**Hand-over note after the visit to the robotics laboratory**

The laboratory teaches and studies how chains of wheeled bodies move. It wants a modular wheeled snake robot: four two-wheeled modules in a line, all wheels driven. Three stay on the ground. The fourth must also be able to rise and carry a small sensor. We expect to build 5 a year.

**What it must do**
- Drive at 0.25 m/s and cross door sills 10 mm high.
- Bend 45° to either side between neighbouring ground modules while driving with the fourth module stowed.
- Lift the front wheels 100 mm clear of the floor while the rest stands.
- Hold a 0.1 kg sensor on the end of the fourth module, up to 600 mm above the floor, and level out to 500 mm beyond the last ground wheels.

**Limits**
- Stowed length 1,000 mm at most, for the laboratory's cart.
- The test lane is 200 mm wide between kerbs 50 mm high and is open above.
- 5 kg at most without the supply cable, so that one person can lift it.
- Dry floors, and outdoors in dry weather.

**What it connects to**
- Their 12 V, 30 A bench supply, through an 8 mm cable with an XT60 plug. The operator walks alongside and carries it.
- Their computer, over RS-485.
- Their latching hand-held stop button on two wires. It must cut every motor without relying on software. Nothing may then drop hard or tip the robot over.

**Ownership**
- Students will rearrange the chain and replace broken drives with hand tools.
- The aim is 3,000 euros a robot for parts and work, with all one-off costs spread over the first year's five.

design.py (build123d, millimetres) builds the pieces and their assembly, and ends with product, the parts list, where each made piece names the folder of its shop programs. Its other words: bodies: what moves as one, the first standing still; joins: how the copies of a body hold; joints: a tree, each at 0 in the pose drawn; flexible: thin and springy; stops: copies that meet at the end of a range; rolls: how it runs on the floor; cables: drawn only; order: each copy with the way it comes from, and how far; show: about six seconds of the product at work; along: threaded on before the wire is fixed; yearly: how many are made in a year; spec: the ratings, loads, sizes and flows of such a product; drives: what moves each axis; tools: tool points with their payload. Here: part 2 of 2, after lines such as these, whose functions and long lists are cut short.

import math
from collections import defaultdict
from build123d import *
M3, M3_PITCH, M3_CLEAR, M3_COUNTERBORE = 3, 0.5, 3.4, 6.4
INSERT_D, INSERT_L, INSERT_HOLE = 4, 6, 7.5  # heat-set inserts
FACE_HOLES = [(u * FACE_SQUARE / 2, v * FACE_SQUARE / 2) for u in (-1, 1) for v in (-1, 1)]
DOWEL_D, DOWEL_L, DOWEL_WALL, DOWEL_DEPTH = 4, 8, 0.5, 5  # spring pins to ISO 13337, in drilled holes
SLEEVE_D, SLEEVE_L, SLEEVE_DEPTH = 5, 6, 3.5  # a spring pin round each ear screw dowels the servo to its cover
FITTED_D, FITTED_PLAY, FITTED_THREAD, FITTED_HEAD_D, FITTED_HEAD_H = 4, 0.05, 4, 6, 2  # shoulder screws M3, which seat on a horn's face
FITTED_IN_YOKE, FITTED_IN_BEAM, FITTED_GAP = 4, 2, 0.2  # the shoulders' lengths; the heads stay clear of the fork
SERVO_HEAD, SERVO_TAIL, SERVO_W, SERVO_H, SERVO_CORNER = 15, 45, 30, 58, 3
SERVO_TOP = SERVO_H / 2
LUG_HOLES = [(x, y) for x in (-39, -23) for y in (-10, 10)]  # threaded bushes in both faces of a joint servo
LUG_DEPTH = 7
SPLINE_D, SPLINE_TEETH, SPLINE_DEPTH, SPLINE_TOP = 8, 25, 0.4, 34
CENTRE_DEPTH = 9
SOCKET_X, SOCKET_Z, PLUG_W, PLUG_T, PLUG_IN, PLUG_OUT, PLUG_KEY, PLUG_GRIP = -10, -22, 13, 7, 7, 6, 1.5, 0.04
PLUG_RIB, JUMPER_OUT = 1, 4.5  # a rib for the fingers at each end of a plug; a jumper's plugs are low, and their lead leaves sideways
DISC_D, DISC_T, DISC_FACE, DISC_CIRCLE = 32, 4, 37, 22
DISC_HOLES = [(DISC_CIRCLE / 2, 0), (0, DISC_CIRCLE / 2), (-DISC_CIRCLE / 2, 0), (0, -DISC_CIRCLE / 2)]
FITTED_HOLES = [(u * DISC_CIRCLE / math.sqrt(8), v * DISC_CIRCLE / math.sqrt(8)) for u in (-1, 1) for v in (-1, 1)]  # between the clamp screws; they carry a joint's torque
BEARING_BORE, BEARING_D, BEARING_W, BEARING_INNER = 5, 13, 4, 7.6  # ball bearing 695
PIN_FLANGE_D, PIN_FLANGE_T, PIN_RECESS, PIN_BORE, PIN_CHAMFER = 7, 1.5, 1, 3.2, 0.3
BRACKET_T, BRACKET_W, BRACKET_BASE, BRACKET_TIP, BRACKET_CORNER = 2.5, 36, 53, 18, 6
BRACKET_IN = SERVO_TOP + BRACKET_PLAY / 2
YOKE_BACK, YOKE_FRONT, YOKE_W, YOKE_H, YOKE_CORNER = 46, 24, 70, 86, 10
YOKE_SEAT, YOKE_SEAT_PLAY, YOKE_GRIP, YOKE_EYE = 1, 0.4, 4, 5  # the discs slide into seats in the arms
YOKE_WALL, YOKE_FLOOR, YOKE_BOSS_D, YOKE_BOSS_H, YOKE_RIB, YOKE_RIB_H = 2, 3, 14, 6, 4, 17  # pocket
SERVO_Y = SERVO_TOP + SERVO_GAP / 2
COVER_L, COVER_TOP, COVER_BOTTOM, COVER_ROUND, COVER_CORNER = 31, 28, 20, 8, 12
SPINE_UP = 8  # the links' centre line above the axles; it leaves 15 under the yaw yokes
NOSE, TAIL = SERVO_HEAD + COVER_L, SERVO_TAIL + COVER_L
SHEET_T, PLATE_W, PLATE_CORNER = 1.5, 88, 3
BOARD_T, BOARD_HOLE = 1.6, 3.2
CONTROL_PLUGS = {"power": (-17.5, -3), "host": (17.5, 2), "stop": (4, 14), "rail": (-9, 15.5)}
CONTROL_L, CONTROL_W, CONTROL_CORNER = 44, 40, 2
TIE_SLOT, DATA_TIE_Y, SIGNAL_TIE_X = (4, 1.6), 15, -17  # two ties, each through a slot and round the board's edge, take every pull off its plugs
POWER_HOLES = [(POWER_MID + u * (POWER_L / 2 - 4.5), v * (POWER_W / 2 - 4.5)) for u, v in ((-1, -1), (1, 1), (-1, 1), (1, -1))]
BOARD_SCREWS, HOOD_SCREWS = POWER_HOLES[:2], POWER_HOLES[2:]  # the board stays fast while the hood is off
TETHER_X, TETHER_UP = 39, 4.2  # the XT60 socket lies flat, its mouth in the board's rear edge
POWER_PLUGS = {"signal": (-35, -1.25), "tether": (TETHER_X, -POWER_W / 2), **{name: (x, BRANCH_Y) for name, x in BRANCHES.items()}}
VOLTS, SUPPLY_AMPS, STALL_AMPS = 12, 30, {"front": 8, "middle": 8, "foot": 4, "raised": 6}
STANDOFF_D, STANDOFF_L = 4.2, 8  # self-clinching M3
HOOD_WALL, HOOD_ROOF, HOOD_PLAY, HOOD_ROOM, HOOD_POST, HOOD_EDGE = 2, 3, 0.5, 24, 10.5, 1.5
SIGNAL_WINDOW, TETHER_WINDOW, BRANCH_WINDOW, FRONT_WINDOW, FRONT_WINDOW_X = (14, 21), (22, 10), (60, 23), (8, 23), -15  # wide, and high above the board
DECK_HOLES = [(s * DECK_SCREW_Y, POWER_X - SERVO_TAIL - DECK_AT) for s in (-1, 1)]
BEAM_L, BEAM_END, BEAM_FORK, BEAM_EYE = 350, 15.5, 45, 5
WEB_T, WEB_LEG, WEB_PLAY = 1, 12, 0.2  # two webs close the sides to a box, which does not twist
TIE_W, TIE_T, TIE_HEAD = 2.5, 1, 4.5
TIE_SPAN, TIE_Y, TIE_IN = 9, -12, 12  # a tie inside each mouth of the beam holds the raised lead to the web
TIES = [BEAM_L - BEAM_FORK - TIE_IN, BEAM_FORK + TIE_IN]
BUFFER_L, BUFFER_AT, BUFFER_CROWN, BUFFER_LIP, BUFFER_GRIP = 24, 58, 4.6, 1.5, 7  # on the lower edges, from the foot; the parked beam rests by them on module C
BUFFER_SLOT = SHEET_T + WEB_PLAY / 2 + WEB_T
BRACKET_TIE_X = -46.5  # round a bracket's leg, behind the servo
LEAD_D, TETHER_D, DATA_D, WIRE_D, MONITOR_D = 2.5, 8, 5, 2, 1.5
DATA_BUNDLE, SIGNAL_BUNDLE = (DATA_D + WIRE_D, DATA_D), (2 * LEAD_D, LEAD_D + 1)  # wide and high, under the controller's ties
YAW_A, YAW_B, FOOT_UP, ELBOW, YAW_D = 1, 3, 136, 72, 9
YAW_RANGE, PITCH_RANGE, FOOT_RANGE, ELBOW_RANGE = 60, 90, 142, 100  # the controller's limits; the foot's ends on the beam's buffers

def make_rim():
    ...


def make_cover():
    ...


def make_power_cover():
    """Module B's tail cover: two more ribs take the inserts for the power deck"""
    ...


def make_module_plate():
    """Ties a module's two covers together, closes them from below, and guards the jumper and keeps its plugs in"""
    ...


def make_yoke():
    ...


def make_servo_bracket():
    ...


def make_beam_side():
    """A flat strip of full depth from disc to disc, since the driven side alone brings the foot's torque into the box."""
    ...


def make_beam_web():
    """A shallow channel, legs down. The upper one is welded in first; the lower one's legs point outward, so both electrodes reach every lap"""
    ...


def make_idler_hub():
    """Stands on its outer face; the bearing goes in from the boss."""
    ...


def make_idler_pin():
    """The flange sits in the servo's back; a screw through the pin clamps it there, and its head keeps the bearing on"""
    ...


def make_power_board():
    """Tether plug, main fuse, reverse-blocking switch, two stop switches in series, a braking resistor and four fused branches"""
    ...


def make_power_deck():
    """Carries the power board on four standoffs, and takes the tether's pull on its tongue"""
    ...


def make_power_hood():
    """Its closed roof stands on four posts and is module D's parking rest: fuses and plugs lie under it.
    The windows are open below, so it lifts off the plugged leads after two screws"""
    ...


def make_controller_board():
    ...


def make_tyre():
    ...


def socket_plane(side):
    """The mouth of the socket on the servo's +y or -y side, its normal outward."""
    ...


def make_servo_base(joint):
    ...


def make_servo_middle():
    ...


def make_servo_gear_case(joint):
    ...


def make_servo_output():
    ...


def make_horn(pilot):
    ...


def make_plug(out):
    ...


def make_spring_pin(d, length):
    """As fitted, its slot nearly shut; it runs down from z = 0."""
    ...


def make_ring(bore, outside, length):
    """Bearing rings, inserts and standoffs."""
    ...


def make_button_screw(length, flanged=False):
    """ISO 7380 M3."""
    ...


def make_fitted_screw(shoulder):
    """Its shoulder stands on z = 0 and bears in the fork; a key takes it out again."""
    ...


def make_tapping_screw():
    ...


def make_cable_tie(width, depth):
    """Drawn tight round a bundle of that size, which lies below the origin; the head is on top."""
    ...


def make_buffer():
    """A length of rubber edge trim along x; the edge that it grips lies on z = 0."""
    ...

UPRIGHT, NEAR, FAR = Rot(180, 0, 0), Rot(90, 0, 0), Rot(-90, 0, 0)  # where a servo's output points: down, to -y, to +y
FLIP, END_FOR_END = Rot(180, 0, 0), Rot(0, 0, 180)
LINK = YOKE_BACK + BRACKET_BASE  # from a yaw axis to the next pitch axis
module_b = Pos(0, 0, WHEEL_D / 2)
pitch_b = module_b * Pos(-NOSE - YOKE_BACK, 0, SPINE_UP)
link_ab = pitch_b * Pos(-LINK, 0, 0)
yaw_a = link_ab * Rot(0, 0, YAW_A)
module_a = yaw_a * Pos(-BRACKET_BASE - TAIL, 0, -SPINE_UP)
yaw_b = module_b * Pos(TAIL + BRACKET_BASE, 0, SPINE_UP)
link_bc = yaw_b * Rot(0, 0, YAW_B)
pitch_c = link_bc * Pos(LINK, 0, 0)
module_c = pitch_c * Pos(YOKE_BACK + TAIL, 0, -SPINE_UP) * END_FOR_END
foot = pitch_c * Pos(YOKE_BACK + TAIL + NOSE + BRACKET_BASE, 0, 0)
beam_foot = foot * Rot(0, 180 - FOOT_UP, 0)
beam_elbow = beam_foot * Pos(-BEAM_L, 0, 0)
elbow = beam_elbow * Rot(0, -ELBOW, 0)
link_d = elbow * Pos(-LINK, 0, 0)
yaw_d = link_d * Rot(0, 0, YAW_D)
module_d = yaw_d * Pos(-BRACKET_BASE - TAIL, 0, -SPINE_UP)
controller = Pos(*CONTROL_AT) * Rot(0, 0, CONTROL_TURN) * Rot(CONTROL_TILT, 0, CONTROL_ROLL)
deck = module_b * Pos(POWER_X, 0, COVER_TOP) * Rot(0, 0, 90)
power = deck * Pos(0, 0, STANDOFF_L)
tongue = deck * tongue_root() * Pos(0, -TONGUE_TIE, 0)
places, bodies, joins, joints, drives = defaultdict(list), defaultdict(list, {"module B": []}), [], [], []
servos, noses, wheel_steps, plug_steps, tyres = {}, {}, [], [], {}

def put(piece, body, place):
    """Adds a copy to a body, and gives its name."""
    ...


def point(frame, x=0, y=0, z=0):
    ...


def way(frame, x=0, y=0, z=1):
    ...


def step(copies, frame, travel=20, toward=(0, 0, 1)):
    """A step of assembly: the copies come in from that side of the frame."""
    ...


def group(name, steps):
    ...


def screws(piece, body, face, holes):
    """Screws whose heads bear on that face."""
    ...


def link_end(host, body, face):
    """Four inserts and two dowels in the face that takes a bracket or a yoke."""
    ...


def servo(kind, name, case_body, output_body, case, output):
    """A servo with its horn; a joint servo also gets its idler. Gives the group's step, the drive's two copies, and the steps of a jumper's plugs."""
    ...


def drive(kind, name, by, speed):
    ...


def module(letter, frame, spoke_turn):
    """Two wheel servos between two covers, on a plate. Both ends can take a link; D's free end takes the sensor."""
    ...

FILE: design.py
def joint(name, kind, bracket, case_body, output_body, case, output, roll, on_case, limits, speed):
    """A bracket on its link end, and the servo in it. Gives those steps, and the steps that screw the fork, a yoke or the beam, to its discs."""
    axis = way(case, 0, 0, 1) if roll is UPRIGHT else way(case, 0, 1, 0)
    case, output = case * roll, output * roll
    unit, by, _ = servo(kind, name, case_body, output_body, case, output)
    steps = [step(put(bracket, case_body, case), case, 20, (1, 0, 0)),
             screws("Screw M3x8", case_body, case * Pos(BRACKET_T - BRACKET_BASE, 0, 0) * Rot(0, 90, 0), FACE_HOLES),
             unit, step(f"@{name} servo", case, 45, (1, 0, 0))]
    steps += [screws("Bright screw M3x8", case_body, side * Pos(0, 0, BRACKET_IN + BRACKET_T), LUG_HOLES) for side in (case, case * FLIP)]
    screw, grip, shoulder = ("Thread lock screw M3x6", SHEET_T, FITTED_IN_BEAM) if output_body == "beam" else ("Flange screw M3x8", YOKE_GRIP, FITTED_IN_YOKE)
    closing = [screws(f"Fitted screw {FITTED_D}x{shoulder}", output_body, output * Pos(0, 0, DISC_FACE), FITTED_HOLES)]
    closing += [screws(screw, output_body, side * Pos(0, 0, DISC_FACE + grip), DISC_HOLES) for side in (output, output * FLIP)]
    on, moves = (case_body, output_body) if on_case else (output_body, case_body)
    joints.append({"name": name, "type": "hinge", "on": on, "moves": moves, "at": point(case), "axis": axis, "range": limits})
    drive(kind, name, by, speed)
    return steps, closing


def yaw_yoke(body, frame):
    """The middle of a link: its back takes the pitch servo's bracket. Gives its steps."""
    yoke = put("Yoke", body, frame * UPRIGHT)
    return [{"put": [yoke]}, *link_end(yoke, body, frame * Pos(YOKE_BACK, 0, 0) * Rot(0, 90, 0))]


def pitch_yoke(body, frame):
    """Set on the dowels of a module's cover, and screwed to it from inside. Gives its steps."""
    yoke = put("Yoke", body, frame * NEAR)
    return [step(yoke, frame, 20, (-1, 0, 0)), screws("Flange screw M3x12", body, frame * Pos(YOKE_BACK - YOKE_BOSS_H, 0, 0) * Rot(0, -90, 0), FACE_HOLES)]


def power_unit():
    """Deck, board and hood on module B's tail cover. Gives the deck and the steps."""
    body, lid = "module B", power * Pos(0, 0, BOARD_T)
    plate = put("Power deck", body, deck)
    standoffs = [put("Standoff", body, deck * Pos(*at)) for at in POWER_HOLES]
    joins.extend([name, plate, "press"] for name in standoffs)
    return plate, [group("deck", [{"put": [plate]}, step(standoffs, deck * FLIP, 12)]), step("@deck", deck),
                   screws("Screw M3x8", body, deck * Pos(0, 0, BRACKET_T), DECK_HOLES), step(put("Power board", body, power), deck, 60),
                   screws("Screw M3x8", body, lid, BOARD_SCREWS), step(put("Power hood", body, lid), deck, 60),
                   step([put("Flange screw M3x30", body, lid * Pos(*at, HOOD_ROOM)) for at in HOOD_SCREWS], deck, 40)]


def tie(piece, host, body, place):
    joins.append([name := put(piece, body, place), host, "tie"])
    return name


def about(limit, posed):
    return [-limit - posed, limit - posed]


build_a, build_b = module("A", module_a, 0), module("B", module_b, 0)
build_c, build_d = module("C", module_c, 80), module("D", module_d, 70)
fit_yoke_b, fit_yoke_ab, fit_yoke_bc = pitch_yoke("module B", pitch_b), yaw_yoke("link AB", link_ab), yaw_yoke("link BC", link_bc)
fit_yoke_c, fit_yoke_d = pitch_yoke("module C", pitch_c), yaw_yoke("link D", link_d)
driven_side, idler_side = (put("Beam side", "beam", beam_elbow * roll * Pos(0, 0, DISC_FACE)) for roll in (FAR, NEAR))
upper_web, lower_web = (put("Beam web", "beam", beam_elbow * Pos(0, 0, z)) for z in (BEAM_END, WEB_LEG - BEAM_END))
joins += [[web, side, "weld"] for web in (upper_web, lower_web) for side in (driven_side, idler_side)]  # spot welded in a jig, thirteen spots along each lap, closer at its ends
buffers = [put("Beam buffer", "beam", beam_foot * Pos(-BUFFER_AT, s * (DISC_FACE + SHEET_T - BUFFER_SLOT / 2), -BEAM_END)) for s in (1, -1)]
joins += [[buffer, side, "glue"] for buffer, side in zip(buffers, (driven_side, idler_side))]
deck_copy, fit_power = power_unit()
fit_pitch_b, close_pitch_b = joint("pitch B", "Joint servo", "Servo bracket", "link AB", "module B", pitch_b, pitch_b, NEAR, False, about(PITCH_RANGE, 0), 45)
fit_yaw_a, close_yaw_a = joint("yaw A", "Joint servo", "Servo bracket", "module A", "link AB", yaw_a, link_ab, UPRIGHT, False, about(YAW_RANGE, YAW_A), 60)
fit_yaw_b, close_yaw_b = joint("yaw B", "Joint servo", "Black servo bracket", "module B", "link BC", yaw_b, link_bc, UPRIGHT, True, about(YAW_RANGE, YAW_B), 60)
fit_pitch_c, close_pitch_c = joint("pitch C", "Strong servo", "Black servo bracket", "link BC", "module C", pitch_c, pitch_c, NEAR, True, about(PITCH_RANGE, 0), 45)
fit_foot, close_foot = joint("beam foot", "Strong servo", "Servo bracket", "module C", "beam", foot, beam_foot, FAR, True, [FOOT_UP - FOOT_RANGE, FOOT_UP], 30)
yaw_bracket, link_bracket, foot_bracket = (steps[0]["put"][0] for steps in (fit_yaw_b, fit_pitch_c, fit_foot))
fit_elbow, close_elbow = joint("elbow", "Joint servo", "Servo bracket", "link D", "beam", elbow, beam_elbow, FAR, False, about(ELBOW_RANGE, -ELBOW), 45)
fit_yaw_d, close_yaw_d = joint("yaw D", "Joint servo", "Black servo bracket", "module D", "link D", yaw_d, link_d, UPRIGHT, False, about(YAW_RANGE, YAW_D), 60)
joints.sort(key=lambda j: j["name"].startswith("wheel"))
ties = [*[tie("Beam tie", upper_web, "beam", beam_elbow * Pos(x, TIE_Y, BEAM_END)) for x in TIES],
        tie("Bracket tie", foot_bracket, "module C", foot * Pos(BRACKET_TIE_X, BRACKET_IN + BRACKET_T / 2, -BRACKET_W / 2) * FLIP),
        tie("Link tie", link_bracket, "link BC", pitch_c * Pos(BRACKET_TIE_X, BRACKET_IN + (BRACKET_T + LEAD_D) / 2, BRACKET_W / 2)),
        tie("Link tie", yaw_bracket, "module B", yaw_b * Pos(BRACKET_TIE_X, BRACKET_W / 2, -BRACKET_IN - (BRACKET_T + LEAD_D) / 2) * FAR),
        tie("Tether tie", deck_copy, "module B", tongue * Rot(0, 0, 90) * FLIP)]
control_board = put("Controller board", "module B", controller)
control_ties = [tie("Data tie", control_board, "module B", controller * Pos((CONTROL_L - DATA_BUNDLE[0]) / 2, DATA_TIE_Y) * Rot(0, 0, 90) * FLIP),
                tie("Signal tie", control_board, "module B", controller * Pos(SIGNAL_TIE_X, (SIGNAL_BUNDLE[0] - CONTROL_W) / 2) * FLIP)]

order = [
    *build_b, *fit_yoke_b, *fit_yaw_b, *fit_power,
    group("link AB", fit_yoke_ab + fit_pitch_b), step("@link AB", pitch_b, 50, (-1, 0, 0)), *close_pitch_b,
    group("module A", build_a + fit_yaw_a), step("@module A", link_ab, 50, (-1, 0, 0)), *close_yaw_a,
    group("link BC", fit_yoke_bc + fit_pitch_c), step("@link BC", link_bc, 50, (1, 0, 0)), *close_yaw_b,
    group("module C", build_c + fit_yoke_c + fit_foot), step("@module C", pitch_c, 50, (1, 0, 0)), *close_pitch_c,
    group("beam", [{"put": [upper_web]}, step(driven_side, beam_foot * FAR), step(idler_side, beam_foot * NEAR), step(lower_web, beam_foot * FLIP),
                   step(buffers, beam_foot * FLIP)]),
    step("@beam", beam_foot, 70, (-1, 0, 0)), *close_foot,
    group("link D", fit_yoke_d + fit_elbow), step("@link D", elbow, 60, (-1, 0, 0)), *close_elbow,
    group("module D", build_d + fit_yaw_d), step("@module D", link_d, 50, (-1, 0, 0)), *close_yaw_d,
    *wheel_steps, *plug_steps, {"put": ties, "in_place": "tied"},
    group("controller", [{"put": [control_board]}, {"put": control_ties, "in_place": "tied"}]), step("@controller", controller),
]


# ================================================================ electrics
# 12 V, 30 A: bench supply (left out), whose current limit guards the tether, 2 x 4 mm2, tied to the deck's tongue -> XT60 on the power board -> 30 A blade fuse
#   -> reverse-blocking switch -> two stop switches in series -> four 10 A blade fuses. The surge diode lies behind the reverse switch, on a 5 A fuse of its own.
# Each servo holds its own motor driver and magnetic encoder. Flat leads of 3 x 1.3 mm2 (12 V, ground, data) chain them; all stalled, they draw 26 A:
#   front branch, 8 A: wheels B near and far (1 A each), pitch B (2 A), wheels A far and near, yaw A (2 A)
#   middle branch, 8 A: yaw B (2 A), pitch C (4 A), wheels C far and near
#   foot branch, 4 A: beam foot
#   raised branch, 6 A: elbow (2 A), yaw D (2 A), wheels D near and far
# 12 V, 0.2 A, fused ahead of the stop switches: power board -> first signal lead -> controller board, which makes 5 V, 0.05 A for its chips.
# Data: computer (left out) -> RS-485 cable -> controller board -> second signal lead -> power board -> all four branches.
# Rail monitor, 0.25 mA at most: the servos' rail -> 47k on the power board -> one core -> controller board, which so knows whether the switches have opened.
# Signal leads, monitor core and data cable have cores of 0.25 mm2, to suit their XH contacts. All that goes to the controller starts on module B, so no joint pulls on it.
# The data cable is taped to the tether, which the operator carries, and the controller hangs from it.
# Stop: the controller's ENABLE passes the operator's latching button (left out) by the yellow and violet loop, and goes on as RUN in the second signal lead.
#   The button, the controller, a pulled plug, a cut or grounded loop, or a rail under 8 V each cut all fifteen servos until the controller gives START.
#   The servos have no brakes. A resistor then lies across their rail, so that their motors brake and the arm sinks at 40 to 60 degrees a second:
#   the folded beam onto its buffers, and module D onto B's tyres or the power hood. For any other halt the controller parks it there before it drops ENABLE.
UP, DOWN, FORWARD, BACK = (0, 0, 1), (0, 0, -1), (-1, 0, 0), (1, 0, 0)
FRAMES = {"module A": module_a, "link AB": link_ab, "module B": module_b, "link BC": link_bc, "module C": module_c * END_FOR_END,
          "beam": beam_elbow, "link D": link_d, "module D": module_d}


def via(body, *points):
    """Points of a cable in a body's frame, each with the way that it runs there."""
    return [[body, point(FRAMES[body], *at), way(FRAMES[body], *Vector(along).normalized())] for at, along in points]


def socket(name, facing, outward):
    """The lead at the servo's plug that faces that way of its body."""
    body, case = servos[name]
    mouth = max((case * socket_plane(side).location for side in (-1, 1)), key=lambda m: Vector(way(m)).dot(Vector(way(FRAMES[body], *facing))))
    return [[body, point(mouth, 0, 0, PLUG_OUT), way(mouth, 0, 0, 1 if outward else -1)]]


def on_board(board, *points):
    """Points of a cable over a board's top face, each with the way that it runs there."""
    return [["module B", point(board, x, y, BOARD_T + z), way(board, *Vector(along).normalized())] for (x, y, z), along in points]


def cable(*runs, d=LEAD_D, finish="black rubber"):
    return {"d": d, "finish": finish, "through": [p for run in runs for p in run]}


def jumper(letter):
    """From one wheel servo to the other, lying flat between them and the module plate."""
    nose = 1 if letter == "C" else -1
    x, y, z = nose * (SOCKET_X + PLUG_W / 2), SERVO_Y + SOCKET_Z, -(SERVO_W / 2 + COVER_BOTTOM) / 2
    return cable(via(f"module {letter}", ((x, -y, z), (nose, 0, 0)), ((x + nose * y, 0, z), (0, 1, 0)), ((x, y, z), (-nose, 0, 0))))


def branch(name):
    return on_board(power, ((*POWER_PLUGS[name], 10), UP))


def link_tie_pass(z):
    return via("link BC", ((LINK + BRACKET_TIE_X, BRACKET_IN + BRACKET_T + LEAD_D / 2, z), BACK))


def signal_lead(k, d, end, *span):
    """The k-th lead from the power board's signal plug: out of the hood, through the tie under yaw B's bracket, across to the controller and through its tie."""
    (u, v), tied = POWER_PLUGS["signal"], (TAIL + BRACKET_BASE + BRACKET_TIE_X, (k + 0.5) * LEAD_D - BRACKET_W / 2, SPINE_UP - BRACKET_IN - BRACKET_T - d / 2)
    v += 5 * (1 - k)
    y, z = (k + 0.5) * LEAD_D - CONTROL_W / 2, d / 2
    if d < LEAD_D:  # the core lies on top of the other two
        y, z = LEAD_D - CONTROL_W / 2, SIGNAL_BUNDLE[1] - d / 2
    return cable(on_board(power, ((u, v, 7), UP), ((u - 10, v, 17), FORWARD), ((u - 20, v, 7), DOWN)),
                 via("module B", ((56 + 3 * k, -53, -6), (1, 1, -5)), ((62 + 3 * k, -37, -27), (1, 3, 0)), (tied, BACK), *span),
                 on_board(controller, ((SIGNAL_TIE_X, y, z), BACK), *end), d=d)


def stop_wire(k, finish, *trail):
    """From the terminal over the board's corner, down through the data cable's tie, and on to the operator."""
    (u, v), x, z = CONTROL_PLUGS["stop"], (CONTROL_L - WIRE_D) / 2, (k + 0.5) * WIRE_D
    u += 2.5 - 5 * k
    return cable(on_board(controller, ((u, v + 4, 4), (0, 1, 0)), ((13 - 3 * k, v + 22 + 2 * k, 10 + k), (4, 1, 1)), ((26, v + 15, 5 + 2 * k), (1, -6, -4)),
                          ((x, DATA_TIE_Y, z), (0, -1, 0))),
                 via("module B", *trail), d=WIRE_D, finish=finish)


FOOT_TIE = (NOSE + BRACKET_BASE + BRACKET_TIE_X, BRACKET_IN + BRACKET_T / 2, SPINE_UP + (BRACKET_W + LEAD_D) / 2)
SHEATH_END = (CONTROL_PLUGS["host"][0], DATA_TIE_Y - 2 * TIE_W, DATA_D / 2)
POWER_U, POWER_V = CONTROL_PLUGS["power"]
cables = [
    cable(on_board(power, ((*POWER_PLUGS["tether"], TETHER_UP), (0, -1, 0))),
          [["module B", point(tongue, 0, 0, BRACKET_T + TETHER_D / 2), way(tongue, 0, -1, 0)]],
          via("module B", ((120, 34, 58), (8, -4, 4)), ((152, 8, 78), (4, -5, 4)), ((176, -40, 138), (1, -5, 7)), ((174, -108, 238), (0, -6, 8)),
              ((172, -200, 340), (2, -5, 8)), ((190, -212, 388), (3, 0, 8)), ((198, -210, 432), (1, 0, 9))), d=TETHER_D),
    cable(on_board(controller, (SHEATH_END, (0, 1, 0))),
          via("module B", ((180, -234, 222), (0, 1, 9)), ((170, -216, 298), (0, 2, 9)), ((179, -210, 344), (3, 0, 9)), ((195, -217, 386), (3, 0, 8)),
              ((208, -218, 428), (3, 0, 8))), d=DATA_D),
    cable(on_board(controller, ((*CONTROL_PLUGS["host"], 7), UP), ((SHEATH_END[0], 7, 12), (0, 1, 0)), ((SHEATH_END[0], 12, DATA_D), DOWN)), d=MONITOR_D),  # the data cable's cores
    # front branch
    cable(branch("front"), via("module B", ((57, -21, 58), (-8, 1, 0)), ((22, FRONT_WINDOW_X, 56), (-8, 1, -2)), ((10, -10, 40), (-1, 2, -8))), socket("wheel B near", UP, False)),
    jumper("B"),
    cable(socket("wheel B far", UP, True), via("module B", ((-6, 18, 44), (-5, 3, 2)), ((-52, 54, 54), (-3, 2, 0)), ((-88, 60, 54), (-3, -1, 0))),
          via("link AB", ((89, 35, 39), (-1, -6, -3))), socket("pitch B", UP, False)),
    cable(socket("pitch B", DOWN, True), via("link AB", ((85, 33, -33), (-1, 2, 0)), ((66, 52, -8), (-3, 0, 5)), ((46, 48, 32), (-2, -1, 5)), ((18, 34, 55), (-5, -1, 0)), ((-14, 30, 47), (-4, 0, -2))),
          via("module A", ((88, 30, 44), (-4, 0, -1)), ((50, 28, 36), (-6, -1, 0)), ((22, 14, 35), (-5, -3, 0))), socket("wheel A far", UP, False)),
    jumper("A"),
    cable(socket("wheel A near", UP, True), via("module A", ((22, -15, 35), (5, -3, 0)), ((52, -28, 33), (6, -1, 0)), ((84, -32, 32), (8, -1, 0)), ((107, -34, 30), BACK)),
          socket("yaw A", (0, -1, 0), False)),
    # middle branch
    cable(branch("middle"), via("module B", ((76, -6, 57), (4, 1, 0)), ((96, 16, 49), (3, 5, -2)), ((109, 33, 38), (3, 1, -3))), socket("yaw B", (0, 1, 0), False)),
    cable(socket("yaw B", (0, -1, 0), True), via("module B", ((124, -48, 20), (3, -4, -3))),
          via("link BC", ((35, -64, -16), (5, 0, -2)), ((78, -32, -33), (2, 5, -1)), ((88, 9, -34), (0, 1, 0))), socket("pitch C", DOWN, False)),
    cable(socket("pitch C", UP, True), via("link BC", ((91, 36, 39), (1, 5, 1)), ((110, 70, 30), (4, 1, -1))),
          via("module C", ((-70, 62, 36), (4, -2, 1)), ((-26, 20, 44), (4, -4, -1))), socket("wheel C far", UP, False)),
    jumper("C"),
    # foot branch
    cable(branch("foot"), via("module B", ((76, 9, 57), (3, 1, 0)), ((89, 40, 56), (1, 3, 0)), ((106, 70, 48), (3, 2, -1))), via("link BC", ((20, 70, 22), (3, -3, -1)), ((43, 38, 15), (3, -3, 0))), link_tie_pass(15),
          via("link BC", ((66, 42, 28), (1, 1, 3)), ((92, 52, 82), (4, 0, 1))),
          via("module C", ((-70, 26, 64), (4, -2, -3)), ((-10, -20, 44), (4, -1, -1)), ((36, -22, 30), BACK), ((60, -22, 30), BACK), ((81, -22, 37), BACK)), socket("beam foot", UP, False)),
    # raised branch
    cable(branch("raised"), via("module B", ((76, 25, 57), (2, 1, 0)), ((84, 48, 53), (1, 4, -1)), ((104, 78, 40), (3, 2, -1))), via("link BC", ((20, 74, 16), (3, -3, -1)), ((43, 38, 12), (3, -3, 0))), link_tie_pass(12),
          via("link BC", ((68, 46, 24), (1, 1, 2)), ((94, 62, 76), (4, 0, 1))),
          via("module C", ((-66, 46, 66), (4, -1, -3)), ((-10, 32, 38), (4, 0, -1)), ((34, 30, 30), BACK), (FOOT_TIE, BACK), ((104, 27, 27), (8, -1, 0)), ((134, 2, 12), (0, -1, 0)), ((110, -12, 26), (-3, 0, 1))),
          via("beam", *[((x, TIE_Y, BEAM_END - WEB_T - LEAD_D / 2), FORWARD) for x in (BEAM_L - BEAM_FORK + 4, *TIES, BEAM_FORK)], ((30, -14, -2), (0, 0, -1))),
          via("link D", ((88, -22, -64), (-1, 0, -2)), ((66, -26, -80), FORWARD), ((53, -26, -62), (1, 0, 4)), ((76, -24, -38), (3, 0, 2))), socket("elbow", DOWN, False)),
    cable(socket("elbow", UP, True), via("link D", ((85, -10, 33), (-2, 5, 0)), ((64, 42, 30), (-3, 5, -1)), ((24, 70, 18), FORWARD)),
          via("module D", ((124, 42, 29), (-2, -3, 0))), socket("yaw D", (0, 1, 0), False)),
    cable(socket("yaw D", (0, -1, 0), True), via("module D", ((112, -33, 20), (-2, 0, -3)), ((94, -24, -24), (-1, 2, -2)), ((86, 20, -30), (0, 3, 1)), ((82, 52, 4), (-1, 1, 3)),
                                                  ((52, 54, 31), (-4, -1, 2)), ((16, 14, 35), (-2, -5, 0))), socket("wheel D near", UP, False)),
    jumper("D"),
    # controller
    signal_lead(0, LEAD_D, [((2, -21, 13), (2, 3, 6)), ((-5, -9, 23), (-5, 4, -1)), ((POWER_U, POWER_V - 2.5, 7), DOWN)],
                ((95, -40, -24), (0, -5, 1)), ((100, -120, 38), (1, -5, 4)), ((122, -232, 88), (3, -3, 2))),
    signal_lead(1, LEAD_D, [((1, -14, 14), (1, 4, 6)), ((-7, -3, 21), (-6, 3, -1)), ((POWER_U, POWER_V + 2.5, 7), DOWN)],
                ((98, -38, -24), (0, -5, 1)), ((104, -116, 42), (1, -5, 4)), ((122, -228, 92), (3, -3, 2))),
    signal_lead(2, MONITOR_D, [((-9, -9, 7), (0, 3, 1)), ((-9, 9, 14), (0, 6, -1)), ((*CONTROL_PLUGS["rail"], 7), DOWN)],
                ((102, -32, -23), (1, -4, 1)), ((112, -80, 62), (1, -4, 4)), ((132, -200, 120), (2, -4, 1))),
    stop_wire(0, "#d9c53a plastic", ((217, -264, 99), (0, -4, -6)), ((209, -292, 64), (0, -1, -1)), ((212, -318, 46), (1, -3, -2))),
    stop_wire(1, "#5a4aa0 plastic", ((204, -262, 101), (-1, -4, -6)), ((195, -298, 69), (0, -3, -2))),
]


if __name__ == "__main__":
    rim, tyre, cover, yoke, bracket = make_rim(), make_tyre(), make_cover(), make_yoke(), make_servo_bracket()
    power_cover, plate, beam_side, beam_web = make_power_cover(), make_module_plate(), make_beam_side(), make_beam_web()
    hub, pin, power_deck, power_hood = make_idler_hub(), make_idler_pin(), make_power_deck(), make_power_hood()
    power_board, controller_board = make_power_board(), make_controller_board()
    wheel_case, joint_case, middle = make_servo_gear_case(False), make_servo_gear_case(True), make_servo_middle()
    wheel_base, joint_base, output = make_servo_base(False), make_servo_base(True), make_servo_output()
    horn, wheel_horn, plug, jumper_plug = make_horn(False), make_horn(True), make_plug(PLUG_OUT), make_plug(JUMPER_OUT)
    inner_ring, outer_ring = make_ring(BEARING_BORE, BEARING_INNER, BEARING_W), make_ring(BEARING_INNER + 0.1, BEARING_D, BEARING_W)
    insert, standoff = make_ring(M3, INSERT_D, -INSERT_L), make_ring(M3, STANDOFF_D, STANDOFF_L)
    screw_6, screw_8, tapping_screw = make_button_screw(6), make_button_screw(8), make_tapping_screw()
    flange_8, flange_12, flange_30 = (make_button_screw(length, True) for length in (8, 12, 30))
    yoke_fitted, beam_fitted, buffer = make_fitted_screw(FITTED_IN_YOKE), make_fitted_screw(FITTED_IN_BEAM), make_buffer()
    spring_pin, sleeve = make_spring_pin(DOWEL_D, DOWEL_L), make_spring_pin(SLEEVE_D, SLEEVE_L)
    beam_tie, bracket_tie = make_cable_tie(TIE_SPAN - TIE_T, WEB_T + LEAD_D), make_cable_tie(BRACKET_T, BRACKET_W + LEAD_D)
    link_tie, tether_tie = make_cable_tie(BRACKET_T + LEAD_D, BRACKET_W), make_cable_tie(TETHER_D, BRACKET_T + TETHER_D)
    data_tie, signal_tie = (make_cable_tie(wide, BOARD_T + high) for wide, high in (DATA_BUNDLE, SIGNAL_BUNDLE))
    assembly = Compound(children=[
        *[place * cover for place in places["Cover"]],  # Cover
        *[place * power_cover for place in places["Power cover"]],  # Power cover
        *[place * plate for place in places["Module plate"]],  # Module plate
        *[place * rim for place in places["Rim"]],  # Rim
        *[place * tyre for place in places["Tyre"]],  # Tyre
        *[place * yoke for place in places["Yoke"]],  # Yoke
        *[place * bracket for place in places["Servo bracket"]],  # Servo bracket
        *[place * bracket for place in places["Black servo bracket"]],  # Black servo bracket
        *[place * beam_side for place in places["Beam side"]],  # Beam side
        *[place * beam_web for place in places["Beam web"]],  # Beam web
        *[place * power_deck for place in places["Power deck"]],  # Power deck
        *[place * power_hood for place in places["Power hood"]],  # Power hood
        *[place * hub for place in places["Idler hub"]],  # Idler hub
        *[place * pin for place in places["Idler pin"]],  # Idler pin
        *[place * power_board for place in places["Power board"]],  # Power board
        *[place * controller_board for place in places["Controller board"]],  # Controller board
        *[place * wheel_case for place in places["Wheel servo gear case"]],  # Wheel servo gear case
        *[place * middle for place in places["Wheel servo middle case"]],  # Wheel servo middle case
        *[place * wheel_base for place in places["Wheel servo base"]],  # Wheel servo base
        *[place * output for place in places["Wheel servo output"]],  # Wheel servo output
        *[place * joint_case for place in places["Joint servo gear case"]],  # Joint servo gear case
        *[place * middle for place in places["Joint servo middle case"]],  # Joint servo middle case
        *[place * joint_base for place in places["Joint servo base"]],  # Joint servo base
        *[place * output for place in places["Joint servo output"]],  # Joint servo output
        *[place * joint_case for place in places["Strong servo gear case"]],  # Strong servo gear case
        *[place * middle for place in places["Strong servo middle case"]],  # Strong servo middle case
        *[place * joint_base for place in places["Strong servo base"]],  # Strong servo base
        *[place * output for place in places["Strong servo output"]],  # Strong servo output
        *[place * horn for place in places["Horn"]],  # Horn
        *[place * wheel_horn for place in places["Wheel horn"]],  # Wheel horn
        *[place * inner_ring for place in places["Bearing inner ring"]],  # Bearing inner ring
        *[place * outer_ring for place in places["Bearing outer ring"]],  # Bearing outer ring
        *[place * plug for place in places["Lead plug"]],  # Lead plug
        *[place * jumper_plug for place in places["Jumper plug"]],  # Jumper plug
        *[place * beam_tie for place in places["Beam tie"]],  # Beam tie
        *[place * bracket_tie for place in places["Bracket tie"]],  # Bracket tie
        *[place * link_tie for place in places["Link tie"]],  # Link tie
        *[place * tether_tie for place in places["Tether tie"]],  # Tether tie
        *[place * data_tie for place in places["Data tie"]],  # Data tie
        *[place * signal_tie for place in places["Signal tie"]],  # Signal tie
        *[place * spring_pin for place in places["Spring pin"]],  # Spring pin
        *[place * sleeve for place in places["Ear sleeve"]],  # Ear sleeve
        *[place * buffer for place in places["Beam buffer"]],  # Beam buffer
        *[place * insert for place in places["Insert"]],  # Insert
        *[place * standoff for place in places["Standoff"]],  # Standoff
        *[place * screw_8 for place in places["Bright screw M3x8"]],  # Bright screw M3x8
        *[place * screw_6 for place in places["Thread lock screw M3x6"]],  # Thread lock screw M3x6
        *[place * screw_8 for place in places["Screw M3x8"]],  # Screw M3x8
        *[place * flange_8 for place in places["Flange screw M3x8"]],  # Flange screw M3x8
        *[place * flange_12 for place in places["Flange screw M3x12"]],  # Flange screw M3x12
        *[place * flange_30 for place in places["Flange screw M3x30"]],  # Flange screw M3x30
        *[place * yoke_fitted for place in places["Fitted screw 4x4"]],  # Fitted screw 4x4
        *[place * beam_fitted for place in places["Fitted screw 4x2"]],  # Fitted screw 4x2
        *[place * tapping_screw for place in places["Tapping screw"]],  # Tapping screw
    ])


def tapped(holes, start, end):
    return [{"male": False, "d": M3, "pitch": M3_PITCH, "from": [x, y, start], "to": [x, y, end]} for x, y in holes]


def servo_pieces(kind, bought, colour, grams):
    """The three case parts and the output of one bought servo; grams in that order."""
    lugs = [] if kind == "Wheel servo" else LUG_HOLES
    back = tapped(lugs, -SERVO_TOP, LUG_DEPTH - SERVO_TOP) + tapped([(0, 0)] if lugs else [], PIN_RECESS - SERVO_TOP, CENTRE_DEPTH - SERVO_TOP)
    parts = [("gear case", "PA6-GF30", "#1c1d20 plastic", tapped(lugs, SERVO_TOP, SERVO_TOP - LUG_DEPTH)),
             ("middle case", "aluminium 6061-T6", f"{colour} anodised", []),
             ("base", "PA6-GF30", "#1c1d20 plastic", back),
             ("output", "steel C45", "steel", tapped([(0, 0)], SPLINE_TOP, SPLINE_TOP - CENTRE_DEPTH))]
    return {f"{kind} {part}": {"bought": bought, "material": material, "finish": finish, "grams": g, "threads": threads}
            for (part, material, finish, threads), g in zip(parts, grams)}


RED, BLUE, WHITE, BLACK = "#9c123a", "#1aa7d8", "#eef1f4 plastic", "#2b2b2e plastic"
HORN_THREADS = tapped(DISC_HOLES, DISC_FACE, DISC_FACE - DISC_T)

product = {
    "name": "Modular wheeled snake robot",
    "yearly": 5,
    "pieces": {
        "Cover": {"folder": "cover", "material": "ASA", "finish": WHITE},
        "Power cover": {"folder": "power_cover", "material": "ASA", "finish": WHITE},
        "Module plate": {"folder": "module_plate", "material": "aluminium 5052-H32", "finish": "aluminium"},
        "Rim": {"folder": "rim", "material": "ASA", "finish": "#d9dce1 plastic"},
        "Yoke": {"folder": "yoke", "material": "ASA", "finish": BLACK},
        "Servo bracket": {"folder": "servo_bracket", "material": "aluminium 5052-H32", "finish": "aluminium"},
        "Black servo bracket": {"folder": "servo_bracket", "material": "aluminium 5052-H32", "finish": "#2c2c2d anodised"},
        "Beam side": {"folder": "beam_side", "material": "aluminium 5052-H32", "finish": "#2c2c2d paint"},
        "Beam web": {"folder": "beam_web", "material": "aluminium 5052-H32", "finish": "#2c2c2d paint"},
        "Power deck": {"folder": "power_deck", "material": "aluminium 5052-H32", "finish": "aluminium"},
        "Power hood": {"folder": "power_hood", "material": "ASA", "finish": WHITE},

        "Idler hub": {"folder": "idler_hub", "material": "aluminium 6061-T6", "finish": "aluminium", "threads": tapped(DISC_HOLES, 0, DISC_T)},
        "Idler pin": {"folder": "idler_pin", "material": "stainless steel 303", "finish": "stainless steel"},
        "Power board": {"folder": "power_board", "material": "FR4", "finish": "green plastic"},
        "Controller board": {"folder": "controller_board", "material": "FR4", "finish": "white plastic"},
        **servo_pieces("Wheel servo", "bus servo 60x30x58, continuous rotation, 12 V 1 A, 12 kg cm, gearbox 150:1, magnetic encoder", RED, (30, 58, 14, 8)),
        **servo_pieces("Joint servo", "bus servo 60x30x58, double shaft, 12 V 2 A, 40 kg cm, gearbox 280:1, magnetic encoder", RED, (44, 70, 16, 10)),
        **servo_pieces("Strong servo", "bus servo 60x30x58, double shaft, 12 V 4 A, 150 kg cm, gearbox 360:1, magnetic encoder", BLUE, (55, 82, 16, 12)),
        "Tyre": {"bought": "model car tyre 100 x 20, hollow, block tread, for a bead seat of 83", "material": "rubber NR", "finish": "black rubber", "grams": 26},
        "Horn": {"bought": "servo horn disc 32, 25 teeth, eight M3 on a circle of 22", "material": "aluminium 6061-T6", "finish": "aluminium", "grams": 8,
                 "threads": HORN_THREADS + tapped(FITTED_HOLES, DISC_FACE, DISC_FACE - DISC_T)},
        "Wheel horn": {"bought": "servo wheel hub 32 with pilot, 25 teeth", "material": "aluminium 6061-T6", "finish": "aluminium", "grams": 8.5, "threads": HORN_THREADS},
        "Bearing inner ring": {"bought": "BEARING 695"},
        "Bearing outer ring": {"bought": "BEARING 695"},
        "Lead plug": {"bought": "3-pin plug of a servo lead, keyed, 3.96 pitch, 10 A", "material": "PA6", "finish": "white plastic", "grams": 1.2},
        "Jumper plug": {"bought": "3-pin angle plug of a servo lead, keyed, 3.96 pitch, 10 A", "material": "PA6", "finish": "white plastic", "grams": 1.2},
        "Beam tie": {"bought": "cable tie 2.5 x 150", "material": "PA6", "finish": "white plastic", "flexible": True},
        "Bracket tie": {"bought": "cable tie 2.5 x 150", "material": "PA6", "finish": "black plastic", "flexible": True},
        "Link tie": {"bought": "cable tie 2.5 x 150", "material": "PA6", "finish": "black plastic", "flexible": True},
        "Tether tie": {"bought": "releasable cable tie 2.5 x 100", "material": "PA6", "finish": "black plastic", "flexible": True},
        "Data tie": {"bought": "cable tie 2.5 x 150", "material": "PA6", "finish": "black plastic", "flexible": True},
        "Signal tie": {"bought": "cable tie 2.5 x 150", "material": "PA6", "finish": "black plastic", "flexible": True},
        "Spring pin": {"bought": "slotted spring pin 4x8, light duty, ISO 13337", "material": "stainless spring steel 301", "finish": "stainless steel"},
        "Ear sleeve": {"bought": "slotted spring pin 5x6, light duty, ISO 13337", "material": "stainless spring steel 301", "finish": "stainless steel"},
        "Beam buffer": {"bought": "rubber edge trim, U section for a 2.5 edge, cut 24 long", "material": "rubber EPDM", "finish": "black rubber"},
        "Insert": {"bought": "INSERT M3x6"},
        "Standoff": {"bought": "STANDOFF M3x8"},
        # every M3 screw is locked by a nylon patch on its thread, which does not attack ASA as a liquid would
        "Bright screw M3x8": {"bought": "ISO7380 M3x8", "finish": "zinc steel"},
        "Thread lock screw M3x6": {"bought": "ISO7380 M3x6", "finish": "blackened steel"},
        "Screw M3x8": {"bought": "ISO7380 M3x8", "finish": "blackened steel"},
        **{f"Flange screw M3x{length}": {"bought": f"flanged button head screw M3x{length} to ISO 7380-2, nylon patch lock", "material": "steel C45", "finish": "blackened steel",
                                         "threads": [{"male": True, "d": M3, "pitch": M3_PITCH, "from": [0, 0, 0], "to": [0, 0, -length]}]} for length in (8, 12, 30)},
        **{f"Fitted screw {FITTED_D}x{length}": {"bought": f"low-head shoulder screw, shoulder {FITTED_D} x {length}, thread M3 x {FITTED_THREAD}, hexagon socket, nylon patch lock",
                                                 "material": "alloy steel 42CrMo4", "finish": "blackened steel",
                                                 "threads": [{"male": True, "d": M3, "pitch": M3_PITCH, "from": [0, 0, 0], "to": [0, 0, -FITTED_THREAD]}]}
           for length in (FITTED_IN_YOKE, FITTED_IN_BEAM)},
        "Tapping screw": {"bought": "TAPPING 2.9x9.5"},
    },
    "bodies": dict(bodies),
    "joins": joins,
    "joints": joints,
    "drives": drives,
    "stops": [{"joint": "beam foot", "at": FOOT_UP - FOOT_RANGE, "between": [buffers[0], noses["C"]]}],
    "tools": [{"on": "Cover-7", "at": point(module_d, -NOSE, 0, SPINE_UP), "payload_kg": 0.1}],
    "rolls": {"along": [1, 0, 0], "wheels": [[name, tyre_copy] for name, tyre_copy in tyres.items() if " D " not in name]},
    "cables": cables,
    "order": order,
    "show": [{"move": {"roll": -200}, "seconds": 1.2},
             {"move": {"pitch B": 50, "beam foot": 30, "elbow": 40}, "seconds": 1.3},
             {"move": {"yaw A": 35, "yaw B": 15, "yaw D": -45, "pitch C": -6, "wheel D near": -180, "wheel D far": -180}, "seconds": 1.1},
             {"move": {"yaw A": -35, "yaw B": 5, "yaw D": 0, "pitch C": 0, "pitch B": 0}, "seconds": 1.2},
             {"move": {"yaw A": 0, "yaw B": -15, "yaw D": 25, "beam foot": 60, "elbow": 80}, "seconds": 1.1},
             {"move": {"yaw B": 0, "yaw D": 0, "beam foot": 0, "elbow": 0}, "seconds": 2}],
    "spec": {"grams": 3900, "volts": VOLTS, "watts": 60,
             "use": "outdoor",  # in dry weather: nothing is sealed
             "loads": [{"joint": d["joint"], "newton_metres": d["rated"]} for d in drives]},
}
